**Hand-over after the visit to the pallet warehouses**

The customer runs several warehouses and wraps pallets where they stand, so a turntable is no use to him. He wants a stretch wrapper that one person pushes round the load at walking pace, about 1 m/s. There are no charging points, so nothing aboard may need a supply. We expect 300 machines a year.

- **Loads:** 1,200 x 1,000 mm pallets, up to 1.8 m high over the floor. At its lowest the film's bottom edge must be within 100 mm of the floor.
- **Wrap:** walking about 200 mm clear of the pallet, the film must overlap itself by at least 40% going up and 30% going down.
- **Film:** reels 500 mm wide, up to 250 mm across and 16 kg, on cores of 50 or 76 mm bore. Nobody should lift a reel's lower end above 550 mm to load it.
- **Film tension:** set by hand, up to at least 60 N, without tipping the machine.
- **Control:** up, down and stop from the handle while walking, with no more than 50 N. Let go, and the film must stop rising or falling and stay there, even with a full reel.
- **Pushing:** no more than 150 N steady. Grip between 0.9 and 1.25 m high.
- **Size:** no more than 1,200 long, 700 wide and 2,300 mm high in any position, and 100 kg without film.
- **Place:** dry, dusty halls with concrete floors and sills up to 15 mm.

We build it in our own works, a general machinery shop with sheet metal, tube, welding, machining, coating and assembly. Foundries, moulders, forges, gear cutters, spring makers and stockists of standard drive parts are all within reach.

**Design reasoning**

**Getting the film down to the pallet**

The film is 500 wide and must run from under 100 mm to over 1.8 m, so the carriage needs at least 1.2 m of travel. I give it 1,456, which also lets the film fold over the load's top edge. A plain rectangular deck would stop the reel's shelf above it. With the deck at 203, the film could not come below about 215, which is above a common pallet's deck. So the chassis is a C in plan, open toward the pallet, and the shelf sinks through the opening. The film's bottom edge then reaches 50 mm and its top edge 2,006.

The opening cuts away one side of the frame. The remaining side becomes a closed box of side plate, deck, well wall and floor, because an open section there would twist. Its sheets and plates are laser-cut steel, 1.9 to 9.5 thick, folded where needed and welded. At 300 a year that needs no tooling, and notches and holes come free with the outline. The well wall and the tail doubler are S355; the rest is S235.

Two 250 mm wheels stand beside the mast and two castors at the tail. Pointed toes on the side plates reach ahead of the wheels, 22 mm off the floor, and catch the machine if it tips forward.

The mast is a lipped channel, 125 x 176 in 2.28 mm steel. A closed tube would be stiffer in twist, but carriage rollers and chain would then run outside it. In the channel both are sheltered. The slider has four acetal rollers, low ones on the front wall and high ones on the lips, 278 apart in height. A 160 N reel 275 behind the chain, with the carriage's own weight, makes about 70 N m, so each roller carries about 126 N. Four acetal pads take the film's side pull.

**Turning a walk into a lift**

With no supply, a hand winch is the obvious lift. But it takes a hand off the handle, and the overlap then depends on the operator. I take the power from a wheel, so the climb per lap is fixed. A lead screw in the mast with a lead of 10 would need 25 turns a lap against the wheel's 7.5. A chain needs only two, so I use 06B roller chain on a 13-tooth sprocket, which lifts 124 mm a turn.

Round the pallet the driving wheel rolls 5.9 m, or 7.5 turns. Gears of 20 and 73 teeth give 7.5 x 20/73 x 124 = 255 mm up. A second chain with 15 and 42 teeth gives 332 mm down; the chain also supplies the reversal. The overlaps are 49% and 34%.

Only the pallet-side wheel is keyed to the axle. Keying both would make one scrub at every corner. The film's pull also loads that wheel.

I allow 18 kg for the carriage. With a full reel that is 334 N, or 6.6 N m on the lift shaft and 1.8 N m on the axle. This adds about 14 N to the push.

The axle is 20 mm C45. If the whole loaded machine, 1,000 N, stood on one wheel, the bearing 60 mm inboard of the wheel's middle would be the pivot, and the 19 mm circlip groove just inside it would see up to 1,000 x 60 / 673 = 89 MPa. C45 lasts in turning bending up to about 250 MPa, or 83 with a notch factor of 3 for the groove. That allows 930 N on the wheel, and in steady pushing the castors carry more than the other 70. One milled aluminium housing on each side carries both shafts in sealed self-aligning bearings. The bored centres of 93 set both the gear mesh and the lowering chain's slack, so that chain has no tensioner.

**Engaging it, and letting it slip**

A dog clutch would engage surely, but at the end of the travel it would put the operator's whole push into the chain. A double cone slips instead. Its angle of 22 degrees has a tangent of 0.40, above the lining's friction of 0.35, so it lets go by itself. Two springs centre it, and a fork shifts it 2 mm into the pinion's cup or the lowering sprocket's.

Each control cable pulls the fork through a preloaded spring, so spring force, not the operator's grip, sets the torque. Lifting puts 170 N on the cone where the heaviest reel needs 105; lowering puts 280 N where an empty carriage needs 190. At the ends of the travel the cone slips at about 500 N, shared by two rubber buffers.

The controls are two bars, one below and one above the grip, welded to common side plates. Lift the lower bar and the film rises; press the upper and it falls. The lowering cable pulls about 330 N at a radius of 22, and the hand works at about 180: 330 x 22/180 = 40 N, before friction in the sheath.

**Holding the carriage**

A ratchet would hold the load but would have to be released for every descent. I put a one-way clutch and a disc brake on the lift shaft. Going up, the clutch runs free. Otherwise the carriage hangs on the brake, which slips only when it is driven down. Two springs of 230 N clamp two linings at a radius of 43: 2 x 0.35 x 460 x 0.043 = 13.8 N m, against the load's 6.6. With 2 mm worn off each lining it still holds 11.6. The price is push: an empty carriage gives back only 3.5 N m, so (13.8 − 3.5) x 15/42 = 3.7 N m comes from the wheel, or 30 N at the handle.

**The film's path**

The film goes round one rubber-covered roller of 60 mm between two free guides, which give it wrap. Gaps of 23 mm would fall 2 short of what is usually asked for fingers, so the guides stand 25 to 26 mm clear of the roller. A knob presses a friction shoe on a 44 mm drum through a soft spring. A screw straight on the shoe would go from slack to locked in a fraction of a turn. The spring gives 19 N/mm and is squeezed 13 mm when the knob bottoms: 248 N, which at a friction of 0.35 on the shoe's hollow face gives about 2.1 N m, or 70 N of film. The knob's end stop is thus the tension limit.

The reel turns on an acetal hub and a top cone, 48 across for the 50 core. A loose sleeve and cap of 74 make them up for the 76 core. The spindle ends inside the core, so the reel is lifted over 476 mm, not over its full length. In a dead stop the cone can put 91 N on the rod. At the root of its M12 thread, just above the nut, that makes about 275 MPa, so the rod is 42CrMo4, which yields at 750 or more.

Round parts are turned from bar or tube, the plastic ones too, since 300 to 1,200 a year don't carry a mould. Wheels, castors, chains, bearings, the one-way clutch and fasteners are bought.

**Cables, assembly and service**

Two sheathed cables run down the near handlebar leg, through a grommet in the deck and along the box beam to the fork. Adjusters sit at both ends.

The drive is built on the bench and lowered into the upturned chassis, which is why the axle slots are open below. Fork post, brake and guard follow. Then the mast is bolted down from above, the slider dropped in from its top, and the chain threaded and tensioned at the top shaft. Wheels, handlebar, castors and carriage come last. The guard comes off with the wheels on, to reach the wires' pinch screws. A worn film shoe lifts out under a small cover.

**Check against the brief**

- Load height and lowest film: met, 2,006 and 50 mm.
- Overlap: met at the film's full width, 49% and 34%. Stretched film narrows, and 30% going down needs 332/0.7 = 474 mm of it. Whether that is left is to be tested; if not, the lowering chain needs a slower ratio.
- Reels and cores: met; a full reel clears the deck by 17 mm. Loading height: met, 476 mm.
- Film tension: met by calculation with a new shoe, 70 N; missed once the shoe has worn about 2 mm, since the spring then gives less than 60 N of film at the knob's stop. The shoe must be changed by then. I estimate 70 N at two thirds of what tips the machine with the carriage at the top; to be tested.
- Control force: about 40 N without the sheath's friction, to be tested. If friction eats more than a fifth of the hand's pull, 50 N is exceeded and the lowering cable needs a weaker spring.
- Stop and hold: holding is met by calculation, 2.1 times the load when new and 1.75 when worn. Stopping needs the two springs to free the cone against the cables' drag; that is to be tested, and stiffer ones fitted if it lingers.
- Push: about 70 N film, 30 N lowering and 25 N rolling make 125 N. With the bar held on at the bottom, the slipping cone takes 48 N instead of 30, which makes 143 N; to be tested.
- Grip: met, about 1.04 m at the corners to 1.12 m in the middle.
- Size: met. Length is 1,060 with a bar swung out, width 624 with a castor turned outward, height 2,087 with the carriage up.
- Mass: I expect 80 to 84 kg; to be weighed.
- Supply: met, none. Sills: the toes clear them at 22 mm; how hard the castors climb them is to be tested.
- Dust: the bearings are sealed and the guard closes the drive from below; how chains, gears and dry linings wear in it is to be tested.

Weak spots: there is no second catch if the lift chain breaks, and 18 kg of carriage with a 16 kg reel would then fall. That need is missed, and before release the slider must get a catch that holds it on the mast. Still to be worked out are what trips it when the chain goes slack, how far the carriage drops first, and how it grips a wall of 2.28 mm without tearing it; then it must be drop-tested with a full reel. Clutch and brakes must stay free of grease, so the bearings are sealed and the chains take dry wax. A full reel leaves only 5 mm to the inner guide, and the gap reaches 25 only when the reel is down to about 210 across. A cover for this nip is missed too, and must be there before release. A fixed bar would soon stand too far from the shrinking reel, so the cover has to follow it, and still let the film be threaded and a new reel be lowered in; how is to be worked out and tried. The model has neither the catch nor this cover. The open mast is soft in twist, which the first machine must show; if the carriage swings too far under 70 N of film, the mast needs thicker sheet.

design.py (build123d, millimetres) builds the pieces and their assembly, and ends with product, the parts list, where each made piece names the folder of its shop programs. Its other words: bodies: what moves as one, the first standing still; joins: how the copies of a body hold; joints: a tree, each at 0 in the pose drawn; after: joints that move first; holds_by: the pair that keeps a setting, or hand, or load; loose: taken away before the rest moves; flexible: thin and springy; stops: copies that meet at the end of a range; couples: gears, screws, belts and cables; followers: pushed along until they touch; rolls: how it runs on the floor; springs: their two ends; cables: drawn only; order: each copy with the way it comes from, and how far; show: about six seconds of the product at work; comes_out: pulls right out; along: threaded on before the wire is fixed; carries: the load of its use; yearly: how many are made in a year; spec: the ratings, loads, sizes and flows of such a product; tools: tool points with their payload. Part 1 of 4:

FILE: design.py
"""Hand-pushed pallet stretch wrapper.

The origin is on the floor under the main axle; the machine is pushed toward -x, with the pallet on its +y side.
The pallet-side wheel, which the film's pull loads, turns the axle. A lined double cone keyed to the axle is shifted by the
control bars, through two cables and a fork, into the cup of the lift pinion (up, by gears) or of the lowering sprocket (down,
by chain). Both turn the lift shaft, whose chain carries the slider in the mast. A one-way clutch on that shaft runs free going
up; otherwise the carriage hangs on a floating, spring-loaded disc brake, which slips only when it is driven down. Each cable
pulls through a preloaded spring, which sets the force on the cone, and so the torque at which it slips at the ends of the travel.
Screws without a lock nut are set with medium thread-locker. Clutch and brakes run dry: their bearings are sealed, and the chains take a dry wax.
"""

import math

from build123d import *


def sin(degrees):
    return math.sin(math.radians(degrees))


def cos(degrees):
    return math.cos(math.radians(degrees))


def tan(degrees):
    return math.tan(math.radians(degrees))


def way(degrees):
    """A direction in the side view, measured from +x toward +z."""
    return Vector(cos(degrees), 0, sin(degrees))


# Stock and standards
THIN, MAST_T, SHEET, PLATE, THICK, SLAB = 1.9, 2.28, 3.04, 4.76, 6.35, 9.53  # steel gauges
BEND_R = {THIN: 1.9, MAST_T: 2.6, SHEET: 3.2, PLATE: 5.6}  # inside radius of each gauge
PITCH = {5: 0.8, 6: 1, 8: 1.25, 10: 1.5, 12: 1.75}  # ISO metric coarse
CORE = {5: 4.2, 6: 5, 8: 6.8, 10: 8.5, 12: 10.2}  # tap drills
CLEAR = {5: 5.5, 6: 6.6, 8: 9, 10: 11, 12: 13}  # clearance holes
WELD_NUT_PILOT, WELD_NUT_HOLE = 10.5, 10.7  # DIN 929 M8
KEY_W, KEY_DEEP, KEY_TOP = 6, 3.5, 12.8  # DIN 6885 on a 20 shaft: width, depth in the shaft, keyway's floor in the hub
LOW_KEY_H, LOW_KEY_DEEP, LOW_KEY_TOP = 4, 2.5, 11.6  # DIN 6885-3, which the one-way clutch takes
KEY_L, WHEEL_KEY_L, ONE_WAY_KEY_L = 20, 32, 12
CIRCLIP_T, CIRCLIP_D, CIRCLIP_SLOT = 1.2, 19, 1.3  # DIN 471 on a 20 shaft: thickness, and the groove's diameter and width
CIRCLIP_B, CIRCLIP_LUG, CIRCLIP_GAP, CIRCLIP_HOLE = 2.6, 4, 3.6, 2  # its width at the back, its lugs, the gap between them and their holes
LINK, ROLLER_D = 9.525, 6.35  # ISO 606 chain 06B-1: pitch and roller
GROUND_PRESS, PLUG_PRESS, GLUE_GAP = 0.03, 0.08, 0.1  # interference of ground seats and of turned plugs in their tube; play of a glued seat
SEAT_PRESS, PLASTIC_PRESS = 0.012, 0.08  # of a bearing in metal (N7) and in acetal; shoulders keep it there

# Wheels and axle
WHEEL_D, WHEEL_W, RIM_D, WHEEL_Y = 250, 60, 206, 260
WHEEL_HUB_Y = 228  # inner end of the wheel's hub
AXLE_Z = WHEEL_D / 2
SHAFT_D = 20  # axle and lift shaft
WHEEL_FLOAT = 0.5  # at each end of a hub; the axle's own ends and grooves set it, whatever the chassis' width
AXLE_END = WHEEL_Y + WHEEL_W / 2 + WHEEL_FLOAT
CAP_D, CAP_T, CAP_SINK = 52, 7, 20
SPACER_D = 25.4
CASTOR_X, CASTOR_SPAN, CASTOR_H, CASTOR_D, CASTOR_TRAIL = 608, 364, 128, 100, 36

# Chassis
OUTSIDE = 222.5  # half the width over the side plates
INSIDE = OUTSIDE - PLATE
LINE_Y = 58  # mast, castors and handlebar stand this far toward the pallet
DECK_Z, TAIL_Z, SILL_Z = 203, CASTOR_H + THICK + SHEET, 39
NOSE_X, NOSE_LOW, NOSE_KNEE, NOSE_CHAMFER = -72, 90, 158, 45
RAMP_X, TAIL_X, END_X, TAIL_Y = 177, 495, 655, 294
TAIL_LIP, LIP_W, RELIEF = 20, 270, 4  # the tail's lip lies between the castors
RAMP_ANGLE = math.degrees(math.atan2(DECK_Z - TAIL_Z, TAIL_X - RAMP_X))
TAPER_ANGLE = 12.5  # the near side turns in toward the tail
FENDER_R, TOE_X, TOE_Z, TOE_R = 110, -130, 22, 5
AXLE_SLOT = 27  # the drive goes in from below
BULKHEAD_X = 171
WELL = [(181, -30.5), (268, -118), (408, -118), (490, -36), (574, TAIL_Y)]  # the deck's edge round the reel
WELL_LEDGE, WELL_Z = 3, 45  # the deck overhangs the well's wall, which ends at this height
RIB_X, SIDE_SILL_Z = 488, 53  # the rib is; the near side's lower edge rises to this height at the tail
CABLE_HOLE = (474, -148)
GROMMET_D = 16
GUARD_SCREWS, GUARD_SCREW_Z, GUARD_LIP, GUARD_HOLE, CLINCH_HOLE = (0, 190), 54, 26, 7.5, 8.7
GUARD_ANGLE, GUARD_SLOPE, GUARD_LUG_Y = 37, 84, 140  # its front rises to the nose

# Mast
MAST_X, MAST_DEEP, MAST_W, MAST_L, MAST_Z = 45, 125, 176, 1900, 140
MAST_LIP = 30
MAST_TAB, MAST_EYE = 18, (72, 22)
MAST_IN = MAST_W / 2 - MAST_T
FOOT_BOLTS = [(20, -66), (20, 66), (105, -66), (105, -22), (105, 22), (105, 66)]  # from the middle of the mast's front
FOOT_WINDOW = (49, -5.5, 72, 37)  # middle and size of the lift sprocket's opening
WING_NEAR, WING_FAR, WING_R = 22, 40, 5  # how deep the mast seat's wings hang under the deck, over lift gear and bearing housing, and their root radius

# Transmission
MODULE, PINION_N, GEAR_N, BACKLASH = 2, 20, 73, 0.15
PINION_W, GEAR_W, GEAR_HUB_D, GEAR_L = 20, 16, 42, 32
GEAR_WINDOW_D, GEAR_WINDOW_R, GEAR_WINDOWS = 30, 45, 6
SMALL_N, LARGE_N, LOWER_LINKS = 15, 42, 50  # lowering drive; the bored centres leave its chain 0.5 of slack
LIFT_N, IDLER_N, LIFT_LINKS = 13, 19, 410  # chain in the mast
TOOTH_W, LIFT_HUB, LIFT_SPROCKET_L, LARGE_HUB, LARGE_L, SPROCKET_SCREW = 5.3, 29.5, 25, 50, 28, 12
CENTRES = MODULE * (PINION_N + GEAR_N) / 2
LIFT_Z = 120
LIFT_X = math.sqrt(CENTRES ** 2 - (AXLE_Z - LIFT_Z) ** 2)
MESH_ANGLE = 180 - math.degrees(math.asin((AXLE_Z - LIFT_Z) / CENTRES))  # from the lift shaft to the axle, in the side view
LIFT_ENDS = (-216, 213)
# Round a 1200 x 1000 pallet, 200 clear of it, the driving wheel rolls 5.9 m: the 500 film rises 255 a lap and sinks 330
RISE = LIFT_N * LINK / 360  # mm for each degree of the lift shaft

# One housing on each side carries both shafts, at bored centres. The near bearings locate them; the far ones float in their seats
RACE_RING_D, RACE_D, RACE_W, RACE_FLOAT = 27.7, 47, 18, 3  # self-aligning bearings 2204
TWIN_T, TWIN_R, TWIN_EAR, TWIN_LIP_D, TWIN_LEAD = 24, 32, 17, 41, 0.8
TWIN_SCREWS = [(-38, 0), (52, -22), (52, 22)]  # from the axle, along and across the line of centres
KEEPER_W, KEEPER_SCREWS, KEEPER_THREAD = 28, 25, 11
RACES_Y = (TWIN_T - RACE_W - INSIDE, INSIDE - TWIN_T - RACE_FLOAT)

# Clutch
CLUTCH_TRAVEL, END_PLAY = 2, 0.04
CONE_D, CONE_ANGLE, CONE_FACE, CONE_WAIST, CONE_HUB = 70, 22, 20, 15, 19  # the cone lets go by itself; waist and hub: from its middle
CONE_FLANGE_D, CONE_SEAT_D, CONE_RECESS, CONE_KEY_W = 66, 46, 33, KEY_W + 0.1
GROOVE_W, GROOVE_D = 19.3, 37
CUP_D, CUP_DEEP, CUP_WEB, CUP_BORE = 76, 28, 8, 30
CUP_BACK = CONE_WAIST + CLUTCH_TRAVEL + CUP_DEEP + CUP_WEB  # from the clutch's middle
SPIGOT_D = CUP_BORE + GROUND_PRESS
HUB_D, PINION_NECK, SPROCKET_NECK, SPROCKET_L = 34, 1.5, 20, 26  # neck: from the cup's back to the pinion's teeth, or the sprocket's middle
BUSH_D, BUSH_FLANGE, THRUST_T = 23, 1.5, 3
CUP_STOPS = [CUP_BACK + hub + BUSH_FLANGE + END_PLAY for hub in (PINION_NECK + PINION_W, SPROCKET_L)]  # from the clutch's middle to the outer thrust washers
CLUTCH_Y = RACES_Y[0] + RACE_W + CIRCLIP_T + THRUST_T + CUP_STOPS[1]
SPRING_SEAT = CUP_BACK - CUP_WEB - BUSH_FLANGE - THRUST_T  # from the clutch's middle
GEAR_Y = CLUTCH_Y + CUP_BACK + PINION_NECK + (PINION_W + GEAR_W) / 2
LOWER_Y = CLUTCH_Y - CUP_BACK - SPROCKET_NECK
FORK_X, FORK_GAP, FORK_W, FORK_BACK, FORK_SLEEVE = 46, 80, 28, 29, (22.225, 2.5)  # the sleeve's diameter and wall
FORK_ROLLER_D, FORK_ROLLER_W, FORK_SPACER, FORK_SPACER_D = 19, 6, 8, 9.525  # bearings 626
FORK_TOP = FORK_GAP / 2 + PLATE  # from the axle
FORK_ARMS, FORK_BAR_X, FORK_BAR_EDGE = (40, -52), 12, 10  # where the lifting and the lowering wire pull, and the bar's place behind the pivot
FORK_SWING = math.degrees(math.asin((CLUTCH_TRAVEL + (GROOVE_W - FORK_ROLLER_D) / 2) / FORK_X))
POST_D, POST_Z, BOSS_Z, BOSS_D = 15.875, SILL_Z + THIN, 170.5, 38.1  # post and boss bear a cable's pull with the guard off too
FORK_BORE, FORK_PIN_HOLE, POST_SCREW, POST_THREAD, CLIP_T = 16, 6.1, 12, 16, 1.3
POST_RELIEF, CLIP_GROOVE, TOMMY = (9.4, 4.15), (12, 1.4), (5, 25)  # diameter and width; the tommy hole's diameter and height
WIRE_D, WIRE_HOLE, SHEATH_D, WIRE_Z = 2, 2.4, 5, 69  # the cables end low, just over the guard
STOP_X, STOP_W, STOP_FOOT, STOP_Y = 122, 40, 78, sum(FORK_ARMS) / 2
STEM_D, STEM_HOLE, CABLE_STEM_L, BRAKE_STEM_L = 10, 10.4, 50, 70  # shoulder screws
NIPPLE_D, NIPPLE_L, NIPPLE_THREAD, PINCH_Z = 15.875, 34, 15, 27

# Holding brake
DISC_D, DISC_T, DISC_HUB_D, DISC_L, ONE_WAY_D, ONE_WAY_W = 113, 6, 60, 16, 47, 14  # CSK 20 P one-way clutch
DISC_Y, ONE_WAY_SEAT = 168, ONE_WAY_D - GROUND_PRESS
ONE_WAY_Y = DISC_Y + DISC_L - ONE_WAY_W
LINING = (38, 20, 5)
PAD_R, BRAKE_PLATE_W, STEM_SPAN, POST_SPAN = 43, 24, 92, 128
BRAKE_POST_D, BRAKE_POST_BODY, BRAKE_POST_L, BRAKE_THREAD = 15.875, 30, 64, 15
CALIPER_T = 2 * (PLATE + LINING[2]) + DISC_T

# Coil springs: wire, outside diameter, active coils, free and fitted length
LIFT_SIDE_SPRING = (3, 31, 3, 24.5, SPRING_SEAT - CONE_HUB)
LOWER_SIDE_SPRING = (3, 31, 3, 27.4, SPRING_SEAT - CONE_HUB)  # 36 N more, which carries the weight of the control bars
LIFT_CABLE_SPRING = (2.3, 16, 12, 62, CABLE_STEM_L - THICK)  # yields from 170 N, and leaves 170 N on the cone, where the heaviest reel needs 105
LOWER_CABLE_SPRING = (2.6, 16, 11, 58, CABLE_STEM_L - THICK)  # yields from 250 N, and leaves 280 N on the cone, where an empty carriage needs 190
BRAKE_SPRING = (2.3, 16, 12, 69.5, BRAKE_STEM_L - CALIPER_T)  # two of 230 N: at a friction of 0.35 the disc holds 13.8 N m, and 11.6 with 2 worn off each lining, against the load's 6.6
FILM_SPRING = (2.5, 18, 5.5, 38, 28)


def pitch_radius(teeth):
    return LINK / 2 / sin(180 / teeth)


# Top of the mast
CHAIN_X = LIFT_X - pitch_radius(LIFT_N)  # the front run is plumb, and carries the slider
TOP_X, TOP_Z = CHAIN_X + pitch_radius(IDLER_N), LIFT_Z + (LIFT_LINKS - (LIFT_N + IDLER_N) / 2) / 2 * LINK
TOP_SHAFT_D, IDLER_W = 15.875, 18
TOP_STOP, TOP_STOP_BORE = (31.75, 25.4, 40), 16  # width, height and length of the blocks that the upper buffers meet
TOP_SLOT_Z, BLOCK_Z, BLOCK_SCREWS = 1978, 2025, 30
BLOCK, BLOCK_THREAD, JACK_IN = (34, 44.45, 12.7), 12, 25

# Slider, with its bottom edge at SLIDER_Z
SLIDER_Z, SLIDER_X, SLIDER_W, SLIDER_H, SLIDER_BOX, SLIDER_FRONT = 570, 185, 110, 455, 338, 55
SLIDER_ROLLER_D, SLIDER_ROLLER_W, SLIDER_INSET, SLIDER_SPACER, SLIDER_SPACER_D, STUD_HOLE = 44, 13, 30, 7, 15.875, 8.2
FRONT_X, REAR_X = MAST_X + MAST_T + SLIDER_ROLLER_D / 2, MAST_X + MAST_DEEP - MAST_T - SLIDER_ROLLER_D / 2
SLIDER_ROLLERS = [(FRONT_X, SLIDER_INSET), (REAR_X, SLIDER_BOX - SLIDER_INSET)]  # the reel's weight presses these on the mast
SLIDER_PADS = [(REAR_X, SLIDER_INSET), (FRONT_X, SLIDER_BOX - SLIDER_INSET)]
PAD_PLAY, PAD_H, PAD_SCREWS, PAD_SINK, PAD_CHAMFER = 0.8, 42, 18, 13, 2.5
BRACE_X, BRACE_H = CHAIN_X - 4.7, 180  # its rear face keeps the chain in the comb
COMB, COMB_SLOT, COMB_SCREWS = (44, 40, 14), (16, 9.4), 30
RACK_W, RACK_GAP, RACK_GAPS = 5.2, (6.6, 8, 2.4), 4  # a gap's width, depth and root radius
ROLLER_LIP, ROLLER_BARB_D = 2, 29.4
COMB_Z = LIFT_Z + 65.5 * LINK
BUFFER_D, BUFFER_H, BUFFER_Y, LUG = 25, 20, 35, 30  # two at each end of the travel, which share the 500 N at which the cone slips
LUG_LEG = SLIDER_W / 2 - PLATE - BUFFER_Y
LIFT_DOWN = MAST_Z + SLAB + BUFFER_H - SLIDER_Z
LIFT_UP = TOP_Z - TOP_STOP[1] / 2 - BUFFER_H - SLIDER_BOX - SLIDER_Z  # the film's top edge then stands 2006 high
CARRIAGE_SCREW_Y, CARRIAGE_SCREW_Z = (-34, 20), (30, 420)
CARRIAGE_SCREWS = [(y, z) for z in CARRIAGE_SCREW_Z for y in CARRIAGE_SCREW_Y]

# Carriage
SHELF_Z, CARRIAGE_H = 443, 577
CARRIAGE_NEAR, CARRIAGE_FAR, CARRIAGE_FLANGE, PLATES_FAR = -24, 196, 35, 252
REEL, SHELF_R = (348, 24), 64
BRAKE_ROLLER = (248, 174)  # at least 25 clear of both guides and of a full reel, for fingers
GUIDES = [(227, 106), (208, 234)]
HEAD_TAB, HEAD_SLOT, HEAD_GAP = (84, 43), 11, 1  # the head plate lies on the axles, clear of the back, and is screwed to it by a slotted tab
AXLE_D, JOURNAL_D, BEARING_D, BEARING_W, ROLLER_GAP, ROLLER_SPACER_D = 12.7, 10, 26, 8, 3, 14.287  # bearings 6000
GUIDE_D, GUIDE_WALL, BEARING_FLOAT = 31.75, 4, 0.3  # each roller's upper seat is deeper by the float
COVER_D, TUBE_D, TUBE_WALL, TUBE_L = 60, 50.8, 3.2, 532
END_SEAT, END_DEEP, END_FLANGE, END_BORE, TUBE_SEAT = 45.5, 14, 3, 20, 15
DRUM_D = 44
DRUM_L = CARRIAGE_H - 2 * ROLLER_GAP - TUBE_L - END_FLANGE
HOUSING_R, HOUSING_T, HOUSING_NOSE, HOUSING_W, HOUSING_SCREW_R = 40, 26, 92, 30, 30
HOUSING_SCREWS, HOUSING_THREAD, HOUSING_BORE = (30, 150, 230, 310), 11, DRUM_D + 2  # the screws' places in degrees
SHOE_W, SHOE_H, SHOE_BACK = 32, 27.5, 33  # back: from the roller's axis
SHOE_PLAY, SHOE_DEEP, SHOE_ROOM = 0.25, 23, 23  # its pocket in the housing, which lets it follow 5 of wear
SEAT_D, SEAT_T, POCKET_D, POCKET_END = 17.7, 4, 18.5, 74
KNOB_D, KNOB_H, KNOB_STUD = 50, 29, 30
HUB_FLANGE_D, HUB_L, HUB_TIP_D, HUB_SHOULDER = 95, 86, 38, 55
CORE_D, SLIM_D, SLIM_BORE = 74, 48, 48.4  # sleeve and cap take a 76 core; they lift off, and a 50 core then fits hub and cone
HUB_NECK, SLEEVE_TOP = 77, (51, 75)  # where the hub's taper begins; diameter and height at which the sleeve's ends
HUB_FLANGE_T, HUB_BORE, HUB_PLAY = 5, 16.5, 0.5
SPINDLE_D, SPINDLE_HEAD_D, SPINDLE_L, SPINDLE_WASHER = 16, 19.05, 110, 2.5
ROD_D, ROD_THREAD, ROD_IN, ROD_JOURNAL = 12.7, 32, 16, 24
TOP_CONE_Z, TOP_CONE_H, CONE_BORE, CONE_SINK, CONE_FLOOR = 845, 31, 10.3, 14, ROD_JOURNAL - 0.4
CONE_RIM, CONE_TIP_D = 10, 26  # of the slim cone under the cap
ROD_Z = SHELF_Z + SPINDLE_WASHER + SPINDLE_L - ROD_IN
ROD_L = TOP_CONE_Z + ROD_JOURNAL - ROD_Z

# Handlebar and control bars
HANDLE_W, HANDLE_D, HANDLE_WALL, HANDLE_R = 470, 28.575, 3, 55
HANDLE_HALF = (HANDLE_W - HANDLE_D) / 2
HANDLE_END, HEEL_X, FOOT_SCREWS = 649, 506, (590, 626)
LEG_L, LEG_ANGLE, ARM_L, ARM_ANGLE, CROWN_RISE, CROWN_ANGLE, CROWN_W = 729, 79.5, 283, 37, 88, 118, 110
HEEL = Vector(HEEL_X, 0, TAIL_Z + HANDLE_D / 2)
KNEE = HEEL + way(LEG_ANGLE) * LEG_L
ELBOW = KNEE + way(ARM_ANGLE) * ARM_L
CROWN = ELBOW + way(CROWN_ANGLE) * CROWN_RISE
PIVOT = KNEE + way(ARM_ANGLE) * 135
BRACKET = KNEE + way(ARM_ANGLE) * 32
PLUG_D, PLUG_L, PLUG_CAP = 22.4, 70, 2
BAR_D, BAR_R, BAR_HALF, BAR_L, BAR_TAIL, BAR_BOW, BAR_FLAT, BAR_OFFSET = 9.525, 20, 186, 176, 10, 55, 120, 33
FAN_ANGLE, FAN_SPREAD, FAN_R, FAN_SIDE, FAN_TIP = 46, 22.5, 38, 112, 104
FAN_OUT = BAR_HALF - BAR_D / 2
PULLEY_T, PULLEY_SPIGOT, WIRE_R, PULLEY_PIN_R, PIVOT_BORE = 16, 20, 22, 27, 12
WIRE_HALF = FAN_OUT - SHEET - PULLEY_T / 2  # the cables leave the near pulley this far from the handlebar's middle
PIVOT_BOSS_D, PIVOT_SPIGOT, PIVOT_FACE = 15.875, 12, FAN_OUT + 1.6
PIVOT_SPIGOT_L, PIVOT_HOLE, PULLEY_GROOVE, PULLEY_PIN_D, PIVOT_SEAT = 4, PIVOT_SPIGOT + 0.1, 6, 5, (18, 5)  # the seat is the pivot screw's counterbore
PIVOT_BOSS_L = HANDLE_HALF - HANDLE_D / 2 - PIVOT_FACE
ADJUSTERS, CONTROL_SWING = 32, 25  # there either bar lies on the handlebar, and is held with about 40 N
TIES = (150, 510)  # along the near leg
TIE_ANGLES = (38, 58)  # where the two cables lie on it, from its front toward the middle

HANDLE_PATH = [point + Vector(0, side * half, 0) for side in (-1, 1) for point, half in [
    (Vector(HANDLE_END, 0, HEEL.Z), HANDLE_HALF), (HEEL, HANDLE_HALF), (KNEE, HANDLE_HALF), (ELBOW, HANDLE_HALF), (CROWN, CROWN_W / 2)][::-side]]
BAR_PATH = [Vector(x, side * half, z) for side in (-1, 1) for x, half, z in [
    (-BAR_TAIL, BAR_HALF, 0), (BAR_L, BAR_HALF, 0), (BAR_L, BAR_FLAT / 2, BAR_BOW)][::-side]]
BASE = (Align.CENTER, Align.CENTER, Align.MIN)
HANG = (Align.CENTER, Align.CENTER, Align.MAX)


# ---------------------------------------------------------------- sketches and cutters

def outline(plane, *corners):
    """A closed outline through (u, v) corners; a third number rounds that corner."""
    with BuildSketch(plane) as sketch:
        Polygon(*[corner[:2] for corner in corners], align=None)
        for corner in corners:
            if len(corner) > 2:
                fillet(sketch.vertices().sort_by_distance((*corner[:2], 0))[0], corner[2])
    return sketch.sketch


def beside(points, distance):
    """The line that runs at a distance to the right of the one through points."""
    points = [Vector(point) for point in points]
    right = [(b - a).normalized().cross(Vector(0, 0, 1)) for a, b in zip(points, points[1:])]
    moved = [point + (m + n) * (distance / (1 + m.dot(n))) for point, m, n in zip(points, right[:1] + right, right + right[-1:])]
    return [(point.X, point.Y) for point in moved]


def folded(plane, gauge, *points):
    """The section of a folded sheet: the points run along one face, and the metal lies to their right."""
    face, back = list(points), beside(points, gauge)
    for k in range(1, len(points) - 1):
        a, b, c = (Vector(point) for point in points[k - 1:k + 2])
        outside = (b - a).cross(c - b).Z < 0
        face[k] = (*face[k], BEND_R[gauge] + gauge * outside)
        back[k] = (*back[k], BEND_R[gauge] + gauge * (not outside))
    return outline(plane, *face, *back[::-1])


def turned(*corners):
    """Half the section of a round piece about z, through (diameter, z) corners; a third number chamfers that corner."""
    with BuildSketch(Plane.XZ) as sketch:
        Polygon(*[(corner[0] / 2, corner[1]) for corner in corners], align=None)
        for corner in corners:
            if len(corner) > 2:
                chamfer(sketch.vertices().sort_by_distance((corner[0] / 2, corner[1], 0))[0], corner[2])
    return sketch.sketch


def drill_depth(size, depth):
    """How deep a blind tapped hole is drilled."""
    return depth + 3 * PITCH[size]


def tapped(size, depth):
    """A blind tapped hole from z = 0 downward, with the drill's point."""
    floor = -drill_depth(size, depth)
    with BuildPart() as hole:
        revolve(turned((0, 0), (size, 0), (size, -depth), (CORE[size], -depth), (CORE[size], floor), (0, floor - CORE[size] / 2 / tan(59))))
    return hole.part


def facing(point, z, x=None, turn=0):
    """A place at point, with its z and x along the given directions."""
    return Location(Plane(point, x_dir=x, z_dir=z)) * Rot(0, 0, turn)


def across(x, y, z, side=1, angle=0):
    """A place whose z points across the machine, toward side, and whose x lies at an angle in the side view."""
    return facing((x, y, z), (0, side, 0), way(angle))


def involute(teeth):
    """A spur gear's outline, 20 degree pressure angle, with a tooth on +x."""
    pitch = MODULE * teeth / 2
    base, root, tip = pitch * cos(20), pitch - 1.25 * MODULE, pitch + MODULE

    def half(radius):  # half the tooth's angle at a radius
        roll = math.acos(min(base / radius, 1))
        return math.degrees((math.pi * MODULE - 2 * BACKLASH) / (4 * pitch) + tan(20) - math.radians(20) - math.tan(roll) + roll)

    def at(radius, angle):
        return radius * cos(angle), radius * sin(angle)

    start, step = max(base, root), 360 / teeth
    radii = [start + (tip - start) * (k / 4) ** 1.5 for k in range(5)]
    with BuildSketch() as sketch:
        with BuildLine():
            for middle in (k * step for k in range(teeth)):
                for side in (-1, 1):
                    Spline(*[at(radius, middle + side * half(radius)) for radius in radii])
                    if start > root:
                        Line(at(root, middle + side * half(start)), at(start, middle + side * half(start)))
                ThreePointArc(at(tip, middle - half(tip)), at(tip, middle), at(tip, middle + half(tip)))
                ThreePointArc(at(root, middle + half(start)), at(root, middle + step / 2), at(root, middle + step - half(start)))
        make_face()
    return sketch.sketch


def tip_diameter(teeth):
    return round(2 * pitch_radius(teeth) + 0.55 * ROLLER_D, 1)


def tooth_gap(teeth):
    """Half of one gap of an ISO 606 sprocket, on +x: the seat's floor and end, the flank's middle and its end beyond the tips."""
    seat, flank, spread = 0.505 * ROLLER_D, 0.12 * ROLLER_D * (teeth + 2), 70 - 45 / teeth
    roller, out = Vector(pitch_radius(teeth), 0), Vector(-cos(spread), sin(spread))
    centre = roller + out * (seat + flank)
    on_flank = [centre - out.rotate(Axis.Z, angle) * flank for angle in (0, 170 / flank, 340 / flank)]
    return roller - Vector(seat, 0), *on_flank


def tooth_gaps(teeth):
    """All the gaps of a sprocket, with one on +x."""
    floor, root, middle, tip = tooth_gap(teeth)
    with BuildSketch() as gap:
        with BuildLine():
            ThreePointArc(root, floor, (root.X, -root.Y))
            flank = ThreePointArc(root, middle, tip)
            mirror(flank, Plane.XZ)
            Line(tip, (tip.X, -tip.Y))
        make_face()
    with BuildSketch() as gaps:
        with PolarLocations(0, teeth):
            add(gap.sketch)
    return gaps.sketch


def tooth_rim(teeth, middle):
    """The corners of a sprocket's rim in section, rising in z: the teeth narrow toward their tips."""
    tip, thin = tip_diameter(teeth), TOOTH_W / 2 - 1
    return (tip - LINK, middle - TOOTH_W / 2), (tip, middle - thin), (tip, middle + thin), (tip - LINK, middle + TOOTH_W / 2)


def keyway(top=KEY_TOP):
    """A hub's keyway, on +x."""
    return outline(Plane.XY, (0, -KEY_W / 2), (top, -KEY_W / 2), (top, KEY_W / 2), (0, KEY_W / 2))


def under_deck(x):
    """Height of the deck's underside."""
    return max(min(DECK_Z - (x - RAMP_X) * tan(RAMP_ANGLE) - SHEET / cos(RAMP_ANGLE), DECK_Z - SHEET), TAIL_Z - SHEET)


RAMP = Plane((RAMP_X, 0, DECK_Z), x_dir=way(-RAMP_ANGLE), z_dir=way(90 - RAMP_ANGLE))


def on_ramp(x, y):
    return (x - RAMP_X) / cos(RAMP_ANGLE), y


# ---------------------------------------------------------------- chassis, about the machine's origin

BRAKE_POSTS = [(LIFT_X + side * POST_SPAN / 2, LIFT_Z - PAD_R) for side in (-1, 1)]
TWIN_HOLES = [Vector(0, AXLE_Z) + Vector(point).rotate(Axis.Z, MESH_ANGLE - 180) for point in TWIN_SCREWS]
CASTORS = [(CASTOR_X, LINE_Y + side * CASTOR_SPAN / 2) for side in (-1, 1)]
HANDLE_SCREWS = [(x, LINE_Y + side * HANDLE_HALF) for side in (-1, 1) for x in FOOT_SCREWS]
WELL_PATH = [(BULKHEAD_X + PLATE + 2.2, WELL[0][1]), *beside(WELL, WELL_LEDGE)[1:-1], (WELL[-1][0] + WELL_LEDGE, TAIL_Y - 6)]
GUARD_BACK = BULKHEAD_X + PLATE + THIN
GUARD_REAR_SEATS = [facing((GUARD_BACK, y, GUARD_SCREW_Z), (1, 0, 0), (0, 1, 0)) for y in GUARD_SCREWS]
GUARD_LUG_ALONG = (THIN * sin(GUARD_ANGLE) - NOSE_X - SHEET) / cos(GUARD_ANGLE) - LUG_LEG  # the lug's edge lies on the nose
GUARD_FRONT_SEAT = facing(Vector(0, GUARD_LUG_Y, SILL_Z) + way(180 - GUARD_ANGLE) * GUARD_LUG_ALONG, -way(90 - GUARD_ANGLE), (0, 1, 0))
GUARD_SEATS = [*GUARD_REAR_SEATS, GUARD_FRONT_SEAT, facing((FORK_X, CLUTCH_Y, SILL_Z), (0, 0, -1), (1, 0, 0))]


def side_profile(y, *rear):
    """What both side plates share: toe, fender, axle slot and bolt holes. The corners of the rear part run from the sill to the deck."""
    with BuildSketch(Plane.XZ.offset(-y)) as side:
        with Locations((0, AXLE_Z)):
            Circle(FENDER_R)
        with Locations((TOE_X + TOE_R, TOE_Z + TOE_R)):
            Circle(TOE_R)
        make_hull()
        with Locations((0, TOE_Z)):
            Rectangle(4 * FENDER_R, FENDER_R, align=(Align.CENTER, Align.MAX), mode=Mode.SUBTRACT)
        add(outline(Plane.XY, (0, SILL_Z), *rear, (0, DECK_Z)))
        with Locations((0, 0)):
            SlotCenterToCenter(2 * AXLE_Z, AXLE_SLOT, rotation=90, mode=Mode.SUBTRACT)
        with Locations(*TWIN_HOLES):
            Circle(CLEAR[10] / 2, mode=Mode.SUBTRACT)
    return side.sketch


def make_near_side():
    lead = BEND_R[PLATE] * tan(TAPER_ANGLE / 2)
    tail = Plane((TAIL_X, -INSIDE, 0), x_dir=(cos(TAPER_ANGLE), sin(TAPER_ANGLE), 0), z_dir=(sin(TAPER_ANGLE), -cos(TAPER_ANGLE), 0))
    length, sill = (END_X - TAIL_X) / cos(TAPER_ANGLE), SIDE_SILL_Z
    with BuildPart() as side:
        extrude(side_profile(-INSIDE, (410, SILL_Z, 200), (TAIL_X - lead, sill), (TAIL_X - lead, TAIL_Z), (RAMP_X, DECK_Z)), PLATE)
        revolve(side.faces().sort_by(Axis.X)[-1], Axis((TAIL_X - lead, BEND_R[PLATE] - INSIDE, 0), (0, 0, 1)), TAPER_ANGLE)
        extrude(outline(tail, (lead, sill), (46, 61, 14), (49, 101, 18), (length, 119, 4), (length, TAIL_Z, 4), (lead, TAIL_Z)), PLATE)  # cut away for the castor's swing
    return side.part


def make_far_side():
    with BuildPart() as side:
        extrude(side_profile(OUTSIDE, (BULKHEAD_X + PLATE, SILL_Z, 6), (BULKHEAD_X + PLATE, DECK_Z, 3)), PLATE)
        with Locations(*[across(x, OUTSIDE, z) for x, z in BRAKE_POSTS]):
            Hole(CLEAR[8] / 2)
    return side.part


def make_deck():
    notch, (mouth, *edge, corner, tip), far = MAST_W / 2 + 1, WELL, TAIL_Y + 10
    with BuildPart() as deck:
        extrude(folded(Plane.XZ.offset(-TAIL_Y), SHEET, (NOSE_X, NOSE_LOW), (NOSE_X, NOSE_KNEE), (NOSE_X + NOSE_CHAMFER, DECK_Z), (RAMP_X, DECK_Z),
                       (TAIL_X, TAIL_Z), (END_X, TAIL_Z)), TAIL_Y + INSIDE)
        with Locations((END_X, LINE_Y, TAIL_Z)):
            Box(20, LIP_W + 2 * RELIEF, SHEET, align=HANG, mode=Mode.SUBTRACT)
        extrude(folded(Plane.XZ.offset(-LINE_Y), SHEET, (END_X - 10, TAIL_Z), (END_X, TAIL_Z), (END_X, TAIL_Z - TAIL_LIP)), LIP_W / 2, both=True)
        # the nose lies between the side plates, and is notched for the mast
        extrude(outline(Plane.XY, (2 * NOSE_X, INSIDE), (BULKHEAD_X + PLATE, INSIDE), (BULKHEAD_X + PLATE, LINE_Y + notch), (MAST_X - 1, LINE_Y + notch, 4),
                        (MAST_X - 1, LINE_Y - notch, 4), (mouth[0] - 1, LINE_Y - notch), (mouth[0] - 1, far), (2 * NOSE_X, far)), DECK_Z, mode=Mode.SUBTRACT)
        # the well, open toward the pallet
        extrude(outline(RAMP, on_ramp(RAMP_X + 1, mouth[1]), on_ramp(*mouth), *[(*on_ramp(*point), 6) for point in edge], on_ramp(*corner), on_ramp(TAIL_X - 2, corner[1]),
                        on_ramp(TAIL_X - 2, far), on_ramp(RAMP_X + 1, far)), 2 * SHEET, both=True, mode=Mode.SUBTRACT)
        extrude(outline(Plane.XY, corner, (TAIL_X + 2, corner[1]), tip, (tip[0], far), (corner[0], far)), DECK_Z, mode=Mode.SUBTRACT)
        # the tail narrows with the near side
        extrude(outline(Plane.XY, (TAIL_X + 2, -OUTSIDE), (TAIL_X + 2, 2 * tan(TAPER_ANGLE) - INSIDE), (END_X, (END_X - TAIL_X) * tan(TAPER_ANGLE) - INSIDE),
                        (END_X, -OUTSIDE)), DECK_Z, mode=Mode.SUBTRACT)
        extrude(outline(Plane.XY, (TAIL_X - 2, -OUTSIDE), (TAIL_X - 2, -INSIDE + 0.5), (TAIL_X + 3, -INSIDE + 0.5), (TAIL_X + 3, -OUTSIDE)), DECK_Z, mode=Mode.SUBTRACT)
        with Locations(*[(*point, TAIL_Z) for point in CASTORS]):
            Hole(CLEAR[12] / 2)
        with Locations(*[(*point, TAIL_Z) for point in HANDLE_SCREWS]):
            Hole(CLEAR[8] / 2)
        with Locations(RAMP.location * Pos(*on_ramp(*CABLE_HOLE))):
            Hole(GROMMET_D / 2, 2 * SHEET)
    return deck.part


def make_well_wall():
    with BuildPart() as wall:
        extrude(folded(Plane.XY.offset(WELL_Z), SHEET, *WELL_PATH), DECK_Z)
        for a, b in zip(WELL_PATH, WELL_PATH[1:]):  # each panel's top follows the deck, and is level across the bends
            run = Vector(b) - Vector(a)
            panel = Plane((*a, 0), x_dir=run.normalized(), z_dir=run.normalized().cross(Vector(0, 0, 1)))
            first, last = (under_deck(x + 3) for x in (a[0], b[0]))
            extrude(outline(panel, (-3, first), (3, first), (run.length - 3, last), (run.length + 3, last), (run.length + 3, 2 * DECK_Z), (-3, 2 * DECK_Z)), 3 * SHEET, both=True, mode=Mode.SUBTRACT)
        # the last panel is cut away for the far castor's swing
        extrude(outline(panel, (150, 0), (150, WELL_Z), (208, 108, 20), (run.length + 3, 118), (run.length + 3, 0)), 3 * SHEET, both=True, mode=Mode.SUBTRACT)
    return wall.part


def make_beam_floor():  # closes the near side and the well's wall to a box
    mouth, front, rear = beside(WELL, WELL_LEDGE)[:3]
    with BuildPart() as floor:
        extrude(outline(Plane.XY.offset(WELL_Z), (mouth[0], -INSIDE), (rear[0], -INSIDE), rear, front, mouth), -THIN)
    return floor.part


def make_tail_rib():  # carries the last panel of the well's wall on to the near side
    x, y = beside(WELL_PATH, SHEET)[2]
    wall, top = y + RIB_X - x, under_deck(RIB_X + PLATE)  # the panel before it runs at 45 degrees
    with BuildPart() as rib:
        extrude(outline(Plane.YZ.offset(RIB_X), (-INSIDE, SIDE_SILL_Z), (wall, WELL_Z), (wall, top), (-INSIDE, top)), PLATE)
    return rib.part


def make_tail_doubler():  # takes the handlebar's feet and the castors into the near side and the well's wall
    corner, tip = beside(WELL_PATH[-2:], SHEET)
    rear = END_X - SHEET - BEND_R[SHEET] - 1
    with BuildPart() as doubler:
        extrude(outline(Plane.XY.offset(CASTOR_H), *[(x, (x - TAIL_X) * tan(TAPER_ANGLE) - INSIDE) for x in (corner[0], rear)], (rear, TAIL_Y, 5), (tip[0] + 2, TAIL_Y), tip, corner), THICK)
        with Locations(*[(*point, CASTOR_H) for point in CASTORS]):
            Hole(CLEAR[12] / 2)
        with Locations(*[(*point, CASTOR_H) for point in HANDLE_SCREWS]):
            Hole(CLEAR[8] / 2)
    return doubler.part


def make_bulkhead():
    top, bottom, dip, half = DECK_Z - SHEET, SILL_Z + 4, SLIDER_Z + LIFT_DOWN - 8, SLIDER_W / 2 + 4
    with BuildPart() as bulkhead:  # notched for the slider
        extrude(outline(Plane.YZ.offset(BULKHEAD_X), (WELL[0][1] - 4, bottom, 3), (INSIDE, bottom), (INSIDE, top), (LINE_Y + half, top, 3), (LINE_Y + half, dip, 5),
                        (LINE_Y - half, dip, 5), (LINE_Y - half, top - 6, 3), (WELL[0][1] - 4, top - 6, 3)), PLATE)
        with Locations(*GUARD_REAR_SEATS):
            Hole(CLINCH_HOLE / 2)  # for M6 clinch nuts
    return bulkhead.part


def foot_window():
    with BuildSketch() as window:
        with Locations(FOOT_WINDOW[:2]):
            RectangleRounded(*FOOT_WINDOW[2:], 6)
    return window.sketch


def make_mast_seat():  # about the middle of the mast's front, at its foot; two wings carry its upright on to the fork's boss and the far side
    front, top, half = -BEND_R[PLATE], DECK_Z - SHEET - MAST_Z, MAST_W / 2 - 2
    near, far, root = CLUTCH_Y - LINE_Y + math.sqrt((BOSS_D / 2) ** 2 - (FORK_X - MAST_X - front) ** 2), INSIDE - LINE_Y, top - WING_FAR - 2 * WING_R
    with BuildPart() as seat:
        extrude(folded(Plane.XZ, PLATE, (front, top), (front, 0), (BULKHEAD_X - MAST_X, 0)), half, both=True)
        extrude(outline(Plane.YZ.offset(front - PLATE), (near, top), (near, top - WING_NEAR), (-half, top - WING_NEAR, WING_R), (-half, root),
                        (half, root), (half, top - WING_FAR, WING_R), (far, top - WING_FAR), (far, top)), PLATE)
        extrude(foot_window(), -PLATE, mode=Mode.SUBTRACT)
        with Locations(*FOOT_BOLTS):
            Hole(WELD_NUT_HOLE / 2)
    return seat.part


def make_fork_boss():
    height = DECK_Z - SHEET - BOSS_Z
    with BuildPart() as boss:
        revolve(turned((0, 0), (BOSS_D, 0, 0.5), (BOSS_D, height, 0.5), (0, height)))
        add(tapped(POST_SCREW, POST_THREAD + 3), rotation=(180, 0, 0), mode=Mode.SUBTRACT)
    return boss.part


def make_cable_stop():  # about the point between its holes; it hangs from the deck, and its foot lies on the beam's floor
    low, top, neck, wing = WELL_Z - WIRE_Z, DECK_Z - SHEET - WIRE_Z, STOP_W / 2, FORK_ARMS[0] - STOP_Y
    with BuildPart() as stop:
        extrude(folded(Plane.XZ, PLATE, (STOP_FOOT, low), (0, low), (0, top)), neck, both=True)
        extrude(outline(Plane.YZ, (-wing - 9, -10, 5), (wing + 9, -10, 5), (wing + 9, 8, 5), (neck, 35), (-neck, 35), (-wing - 9, 8, 5)), PLATE)
        with Locations(*[facing((0, side * wing, 0), (1, 0, 0)) for side in (-1, 1)]):
            Hole(6 / 2, PLATE)
    return stop.part


def make_guard():  # closes the drive from below and steadies the foot of the fork's post; it comes off with the wheels on
    front = GUARD_SLOPE * way(180 - GUARD_ANGLE)
    with BuildPart() as guard:
        extrude(folded(Plane.XZ, THIN, (GUARD_BACK, SILL_Z + GUARD_LIP), (GUARD_BACK, SILL_Z), (0, SILL_Z), (front.X, SILL_Z + front.Z)), INSIDE - 1, both=True)
        with Locations((GUARD_BACK, WELL[0][1], SILL_Z)):
            Box(12, 20, GUARD_LIP, align=BASE, mode=Mode.SUBTRACT)  # clears the well's wall
        with Locations((GUARD_BACK, CLUTCH_Y + STOP_Y, SILL_Z)):
            Box(12, STOP_W + 4, GUARD_LIP, align=BASE, mode=Mode.SUBTRACT)  # and the cable stop's foot
        with Locations(*GUARD_SEATS):
            Hole(GUARD_HOLE / 2, THIN)
    return guard.part


# ---------------------------------------------------------------- mast, about the middle of its front at the foot

def make_mast():
    half, flat, shaft = MAST_W / 2, MAST_W / 2 - MAST_T - BEND_R[MAST_T], TOP_X - MAST_X
    rear = MAST_DEEP - MAST_T - BEND_R[MAST_T] - 1
    with BuildPart() as mast:
        extrude(folded(Plane.XY, MAST_T, (MAST_DEEP, MAST_LIP - half), (MAST_DEEP, -half), (0, -half), (0, half), (MAST_DEEP, half), (MAST_DEEP, half - MAST_LIP)), MAST_L)
        extrude(outline(Plane.YZ, (-flat, MAST_L), (flat, MAST_L), (flat - MAST_TAB, MAST_L + MAST_TAB, 8), (MAST_TAB - flat, MAST_L + MAST_TAB, 8)), MAST_T)
        with BuildSketch(Plane.YZ):  # lifting eye
            with Locations((0, MAST_L - 6)):
                SlotOverall(*MAST_EYE)
        extrude(amount=MAST_T, mode=Mode.SUBTRACT)
        with BuildSketch(Plane.XZ):  # the top shaft's slots, the tension blocks' holes, and the corners of the lips
            with Locations((shaft, MAST_L)):
                SlotOverall(2 * (MAST_Z + MAST_L - TOP_SLOT_Z), CLEAR[8], rotation=90)
            with Locations((shaft, BLOCK_Z - MAST_Z)):
                with GridLocations(BLOCK_SCREWS, 0, 2, 1):
                    Circle(CLEAR[6] / 2)
            Polygon((rear - 6, MAST_L), (rear, MAST_L - 10), (MAST_DEEP, MAST_L - 10), (MAST_DEEP, MAST_L), align=None)
        extrude(amount=half, both=True, mode=Mode.SUBTRACT)
    return mast.part


def make_mast_foot():  # lies against the mast's front wall
    with BuildPart() as foot:
        with BuildSketch():
            with Locations((MAST_T, 0)):
                RectangleRounded(MAST_DEEP - 2 * MAST_T - 0.4, 2 * MAST_IN - 0.4, 5, align=(Align.MIN, Align.CENTER))
            add(foot_window(), mode=Mode.SUBTRACT)
        extrude(amount=SLAB)
        with Locations(*FOOT_BOLTS):
            Hole(CLEAR[8] / 2)
    return foot.part


def make_tension_block():  # about the point between its screws on the mast's wall; x runs into the mast
    with BuildPart() as block:
        Box(*BLOCK, align=(Align.MIN, Align.CENTER, Align.CENTER))
        with Locations((JACK_IN, 0)):
            Hole(CLEAR[6] / 2)
        with Locations(*[facing((0, side * BLOCK_SCREWS / 2, 0), (-1, 0, 0)) for side in (-1, 1)]):
            add(tapped(6, BLOCK_THREAD), mode=Mode.SUBTRACT)
    return block.part


TOP_SHAFT_END = MAST_IN - 0.1


def make_top_shaft():
    with BuildPart() as shaft:
        revolve(turned((0, -TOP_SHAFT_END), (TOP_SHAFT_D, -TOP_SHAFT_END, 0.8), (TOP_SHAFT_D, TOP_SHAFT_END, 0.8), (0, TOP_SHAFT_END)))
        with Locations(Pos(0, 0, TOP_SHAFT_END), Pos(0, 0, -TOP_SHAFT_END) * Rot(180, 0, 0)):
            add(tapped(8, 15), mode=Mode.SUBTRACT)
        with Locations(*[facing((0, 0, side * (MAST_IN - JACK_IN)), (1, 0, 0)) for side in (-1, 1)]):
            Hole(6 / 2)
    return shaft.part


def make_top_stop():  # keeps the idler in the middle, and gives a buffer a flat face
    with BuildPart() as stop:
        Box(*TOP_STOP, align=BASE)
        Hole(TOP_STOP_BORE / 2)
        with Locations(facing((TOP_STOP[0] / 2, 0, TOP_STOP[2] / 2), (1, 0, 0))):
            Hole(6 / 2, TOP_STOP[0] / 2)
    return stop.part


# ---------------------------------------------------------------- axle and transmission: round pieces about z

def either_end(start, length):
    """The circlips at both ends of a hub: the face that each bears on, and the side on which it lies."""
    return [(start, -1), (start + length, 1)]


LIFT_SPROCKET_Y = LINE_Y + TOOTH_W / 2 - LIFT_SPROCKET_L  # the end of its hub
LARGE_END_Y = LOWER_Y - TOOTH_W / 2 + LARGE_L
AXLE_KEYS = [(CLUTCH_Y, KEY_L, KEY_DEEP), (WHEEL_Y, WHEEL_KEY_L, KEY_DEEP)]  # middle, length, depth
LIFT_KEYS = [(LOWER_Y + SPROCKET_SCREW, KEY_L, KEY_DEEP), (GEAR_Y - GEAR_L / 2, KEY_L, KEY_DEEP),
             (LIFT_SPROCKET_Y + LIFT_SPROCKET_L / 2, KEY_L, LOW_KEY_DEEP), (ONE_WAY_Y + ONE_WAY_W / 2, ONE_WAY_KEY_L, LOW_KEY_DEEP)]
AXLE_CLIPS = [*either_end(RACES_Y[0], RACE_W), (CLUTCH_Y + CUP_STOPS[0] + THRUST_T, 1), *either_end(RACES_Y[1], RACE_W)]
LIFT_CLIPS = [*either_end(RACES_Y[0], RACE_W), (LARGE_END_Y, 1), *either_end(GEAR_Y - GEAR_L, GEAR_L), *either_end(LIFT_SPROCKET_Y, LIFT_SPROCKET_L),
              *either_end(ONE_WAY_Y, ONE_WAY_W), *either_end(RACES_Y[1], RACE_W)]
AXLE_THREAD = 17


def keyed_shaft(start, end, keys, clips):
    with BuildPart() as shaft:
        revolve(turned((0, start), (SHAFT_D, start, 1), (SHAFT_D, end, 1), (0, end)))
        with Locations(*[(0, 0, face + side * CIRCLIP_SLOT / 2) for face, side in clips]):
            Cylinder(SHAFT_D / 2, CIRCLIP_SLOT, mode=Mode.SUBTRACT)
            Cylinder(CIRCLIP_D / 2, CIRCLIP_SLOT)
        for middle, length, depth in keys:
            with BuildSketch(Plane.YZ.offset(SHAFT_D / 2)):
                with Locations((0, middle)):
                    SlotOverall(length, KEY_W, rotation=90)
            extrude(amount=-depth, mode=Mode.SUBTRACT)
    return shaft.part


def make_axle():  # only the pallet-side wheel is keyed, so that the machine turns corners
    with BuildPart() as axle:
        add(keyed_shaft(-AXLE_END, AXLE_END, AXLE_KEYS, AXLE_CLIPS))
        with Locations(Pos(0, 0, AXLE_END), Pos(0, 0, -AXLE_END) * Rot(180, 0, 0)):
            add(tapped(8, AXLE_THREAD), mode=Mode.SUBTRACT)
    return axle.part


def make_lift_shaft():
    return keyed_shaft(*LIFT_ENDS, LIFT_KEYS, LIFT_CLIPS)


KEEPER_HOLES = [((CENTRES + side * KEEPER_SCREWS) / 2, 0) for side in (-1, 1)]


def make_bearing_housing():  # about the axle, at the side plate; x runs to the lift shaft
    with BuildPart() as housing:
        with BuildSketch():
            with Locations(((CENTRES - TWIN_EAR) / 2, 0)):
                SlotCenterToCenter(CENTRES + TWIN_EAR, 2 * TWIN_R)
        extrude(amount=TWIN_T)
        with Locations((0, 0, TWIN_T), (CENTRES, 0, TWIN_T)):
            CounterBoreHole(TWIN_LIP_D / 2, RACE_D / 2, RACE_W)
        chamfer(housing.faces().sort_by(Axis.Z)[-1].edges(), TWIN_LEAD)
        with Locations(*TWIN_SCREWS):
            Hole(10 / 2)
        with Locations(*[(*point, TWIN_T) for point in KEEPER_HOLES]):
            add(tapped(6, KEEPER_THREAD), mode=Mode.SUBTRACT)
    return housing.part


def make_bearing_keeper():  # holds the outer rings of both near bearings in their seats
    with BuildPart() as keeper:
        with BuildSketch() as face:
            Rectangle(CENTRES, KEEPER_W, align=(Align.MIN, Align.CENTER))
            with Locations((0, 0), (CENTRES, 0)):
                Circle(TWIN_LIP_D / 2, mode=Mode.SUBTRACT)
            fillet(face.vertices(), 1)
        extrude(amount=SHEET)
        with Locations(*KEEPER_HOLES):
            Hole(CLEAR[6] / 2)
    return keeper.part


def ring(inside, outside, length, edge=0.3):
    with BuildPart() as piece:
        revolve(turned((inside, 0), (outside, 0, edge), (outside, length, edge), (inside, length)))
    return piece.part


SPACER_L = WHEEL_HUB_Y - WHEEL_FLOAT + RACES_Y[0] - CIRCLIP_T


def make_wheel_spacer():
    return ring(SHAFT_D + 0.5, SPACER_D, SPACER_L)


def make_hub_cap():
    with BuildPart() as cap:
        revolve(turned((CLEAR[8], 0), (CAP_D, 0, 0.5), (CAP_D, CAP_T, 3), (CAP_SINK, CAP_T), (CLEAR[8], CAP_T - (CAP_SINK - CLEAR[8]) / 2)))  # seat for ISO 10642 M8
    return cap.part


def make_lift_pinion():  # about the shoulder that the cup is pressed against
    end = PINION_NECK + PINION_W
    with BuildPart() as pinion:
        extrude(Plane.XY.offset(PINION_NECK) * involute(PINION_N), PINION_W)
        revolve(turned((0, -CUP_WEB), (SPIGOT_D, -CUP_WEB, 0.6), (SPIGOT_D, 0), (HUB_D, 0), (HUB_D, PINION_NECK), (0, PINION_NECK)))
        revolve(turned((0, -CUP_WEB), (BUSH_D + 2, -CUP_WEB), (BUSH_D, 1 - CUP_WEB), (BUSH_D, end - 1), (BUSH_D + 2, end), (0, end)), mode=Mode.SUBTRACT)
    return pinion.part


def make_lowering_sprocket():  # about the shoulder that the cup is pressed against
    with BuildPart() as sprocket:
        revolve(turned((BUSH_D, -CUP_WEB, 1), (SPIGOT_D, -CUP_WEB, 0.6), (SPIGOT_D, 0), (HUB_D, 0), (HUB_D, SPROCKET_NECK - TOOTH_W / 2), *tooth_rim(SMALL_N, SPROCKET_NECK),
                       (HUB_D, SPROCKET_NECK + TOOTH_W / 2), (HUB_D, SPROCKET_L, 0.5), (BUSH_D, SPROCKET_L, 1)))
        extrude(tooth_gaps(SMALL_N), SPROCKET_L, mode=Mode.SUBTRACT)
    return sprocket.part


def make_clutch_cup():  # about its back
    rim = CUP_WEB + CUP_DEEP
    with BuildPart() as cup:
        revolve(turned((CUP_BORE, 0, 0.6), (CUP_D - 12, 0, 1), (CUP_D, rim - 8), (CUP_D, rim, 0.5), (CONE_D, rim), (CONE_D - 2 * CUP_DEEP * tan(CONE_ANGLE), CUP_WEB), (CUP_BORE, CUP_WEB)))
    return cup.part

def make_clutch_cone():  # with its linings at a friction of 0.35 and its key's drag, each N m takes 47 N along the axle
    end, bore = CONE_WAIST + CONE_FACE, SHAFT_D + 0.1
    with BuildPart() as cone:
        revolve(turned((bore, 0), (GROOVE_D, 0), (GROOVE_D, GROOVE_W / 2), (CONE_FLANGE_D, GROOVE_W / 2), (CONE_FLANGE_D, CONE_WAIST, 0.5), (CONE_SEAT_D, CONE_WAIST), (CONE_SEAT_D, end, 1),
                       (CONE_RECESS, end, 1), (CONE_RECESS, CONE_HUB), (bore, CONE_HUB, 0.5)))
        mirror(about=Plane.XY)
        with BuildSketch():
            Rectangle(KEY_TOP, CONE_KEY_W, align=(Align.MIN, Align.CENTER))  # slides on its key
        extrude(amount=end, both=True, mode=Mode.SUBTRACT)
    return cone.part


def make_cone_lining():  # about its wide end
    bore = CONE_SEAT_D + GLUE_GAP
    with BuildPart() as lining:
        revolve(turned((bore, 0, 0.6), (CONE_D, 0), (CONE_D - 2 * CONE_FACE * tan(CONE_ANGLE), CONE_FACE), (bore, CONE_FACE)))
    return lining.part


def make_fork():  # about its pivot, level with the axle
    half = FORK_W / 2
    with BuildPart() as fork:
        extrude(folded(Plane.XZ, PLATE, (-FORK_X - half, FORK_TOP), (FORK_BACK, FORK_TOP), (FORK_BACK, -FORK_TOP), (-FORK_X - half, -FORK_TOP)), half, both=True)
        with BuildSketch():
            SlotCenterToCenter(2 * FORK_X, FORK_W)
        extrude(amount=FORK_TOP, both=True, mode=Mode.INTERSECT)
        Hole(FORK_BORE / 2)
        with Locations((-FORK_X, 0)):
            Hole(FORK_PIN_HOLE / 2)
    return fork.part


def make_fork_sleeve():  # ties the legs together, so that both rollers bear alike
    return washer(FORK_SLEEVE[0] - 2 * FORK_SLEEVE[1], FORK_SLEEVE[0], FORK_GAP)


def make_fork_bar():  # hangs under the fork; x runs across the machine, and y up from the wires
    (right, left), edge, top = FORK_ARMS, FORK_BAR_EDGE, AXLE_Z - FORK_TOP - WIRE_Z
    with BuildPart() as bar:
        extrude(outline(Plane.XY, (left - edge, -top, 8), (right + edge, -top, 8), (right + edge, top, 8), (left - edge, top, 8)), THICK)
        with Locations(*[(arm, 0) for arm in FORK_ARMS]):
            Hole(STEM_HOLE / 2)
    return bar.part


def make_fork_spacer():
    return ring(6.2, FORK_SPACER_D, FORK_SPACER)


def make_cable_nipple():  # screws on to its stem; two set screws pinch the wire from opposite sides
    with BuildPart() as nipple:
        revolve(turned((WIRE_HOLE, 0), (NIPPLE_D, 0, 0.5), (NIPPLE_D, NIPPLE_L, 0.5), (WIRE_HOLE + 2, NIPPLE_L), (WIRE_HOLE, NIPPLE_L - 1)))
        add(tapped(8, NIPPLE_THREAD), rotation=(180, 0, 0), mode=Mode.SUBTRACT)
        with Locations(facing((0, 0, PINCH_Z), (1, 0, 0))):
            Hole(6 / 2)
    return nipple.part


CLIP_Z = AXLE_Z - FORK_TOP - 0.2 - CLIP_T


def make_fork_post():
    shoulder, clip, (groove, wide), (relief, run) = BOSS_Z - POST_Z, CLIP_Z - POST_Z, CLIP_GROOVE, POST_RELIEF
    with BuildPart() as post:
        revolve(turned((0, 0), (POST_D, 0, 0.5), (POST_D, clip), (groove, clip), (groove, clip + wide), (POST_D, clip + wide),  # groove for DIN 6799 12
                       (POST_D, shoulder, 0.3), (relief, shoulder), (relief, shoulder + run), (POST_SCREW, shoulder + run), (POST_SCREW, shoulder + POST_THREAD, 1.2), (0, shoulder + POST_THREAD)))
        add(tapped(6, 12), rotation=(180, 0, 0), mode=Mode.SUBTRACT)
        with Locations(facing((0, 0, TOMMY[1]), (1, 0, 0))):
            Hole(TOMMY[0] / 2)
    return post.part


def make_lift_gear():
    with BuildPart() as gear:
        extrude(involute(GEAR_N), GEAR_W)
        revolve(turned((0, GEAR_W), (GEAR_HUB_D, GEAR_W), (GEAR_HUB_D, GEAR_L, 1), (0, GEAR_L)))
        revolve(turned((0, 0), (SHAFT_D + 1, 0), (SHAFT_D, 0.5), (SHAFT_D, GEAR_L - 0.5), (SHAFT_D + 1, GEAR_L), (0, GEAR_L)), mode=Mode.SUBTRACT)
        extrude(keyway(), GEAR_L, mode=Mode.SUBTRACT)
        with PolarLocations(GEAR_WINDOW_R, GEAR_WINDOWS):
            Hole(GEAR_WINDOW_D / 2)
    return gear.part


def make_lift_sprocket():  # about the middle of its teeth; a low key leaves its small hub a wall
    face, end = -TOOTH_W / 2, LIFT_SPROCKET_L - TOOTH_W / 2
    with BuildPart() as sprocket:
        revolve(turned((SHAFT_D, face, 0.5), *tooth_rim(LIFT_N, 0), (LIFT_HUB, -face), (LIFT_HUB, end, 0.5), (SHAFT_D, end, 0.5)))
        extrude(tooth_gaps(LIFT_N), TOOTH_W / 2, both=True, mode=Mode.SUBTRACT)
        extrude(keyway(LOW_KEY_TOP), LIFT_SPROCKET_L, both=True, mode=Mode.SUBTRACT)
    return sprocket.part


def make_brake_disc():
    lip, seat = DISC_L - ONE_WAY_W, ONE_WAY_SEAT
    with BuildPart() as disc:
        revolve(turned((ONE_WAY_D - 5, 0), (DISC_D, 0, 0.5), (DISC_D, DISC_T, 0.5), (DISC_HUB_D, DISC_T), (DISC_HUB_D, DISC_L, 0.5), (seat, DISC_L, 0.6), (seat, lip), (ONE_WAY_D - 5, lip)))
    return disc.part


def make_brake_plate():  # two stems and their springs clamp plate to plate, and the pair slides on the posts
    with BuildPart() as plate:
        with BuildSketch():
            SlotCenterToCenter(POST_SPAN, BRAKE_PLATE_W)
        extrude(amount=PLATE)
        with Locations(*[(side * span / 2, 0) for span in (STEM_SPAN, POST_SPAN) for side in (-1, 1)]):
            Hole(STEM_HOLE / 2)
    return plate.part


def make_brake_lining():
    with BuildPart() as lining:
        Box(*LINING, align=BASE)
    return lining.part


def make_brake_post():  # takes the brake's torque into the far side plate
    with BuildPart() as post:
        revolve(turned((0, 0), (BRAKE_POST_D, 0, 0.5), (BRAKE_POST_D, BRAKE_POST_BODY, 0.5), (STEM_D, BRAKE_POST_BODY), (STEM_D, BRAKE_POST_L, 1), (0, BRAKE_POST_L)))
        add(tapped(8, BRAKE_THREAD), rotation=(180, 0, 0), mode=Mode.SUBTRACT)
    return post.part


def coil(wire, outside, coils, free, fitted):
    with BuildPart() as spring:
        Cylinder(outside / 2, fitted, align=BASE)
        Hole(outside / 2 - wire)
    return spring.part


def make_lift_side_spring():
    return coil(*LIFT_SIDE_SPRING)


def make_lower_side_spring():
    return coil(*LOWER_SIDE_SPRING)


def make_lift_cable_spring():
    return coil(*LIFT_CABLE_SPRING)


def make_lower_cable_spring():
    return coil(*LOWER_CABLE_SPRING)


def make_brake_spring():
    return coil(*BRAKE_SPRING)


def make_film_spring():
    return coil(*FILM_SPRING)
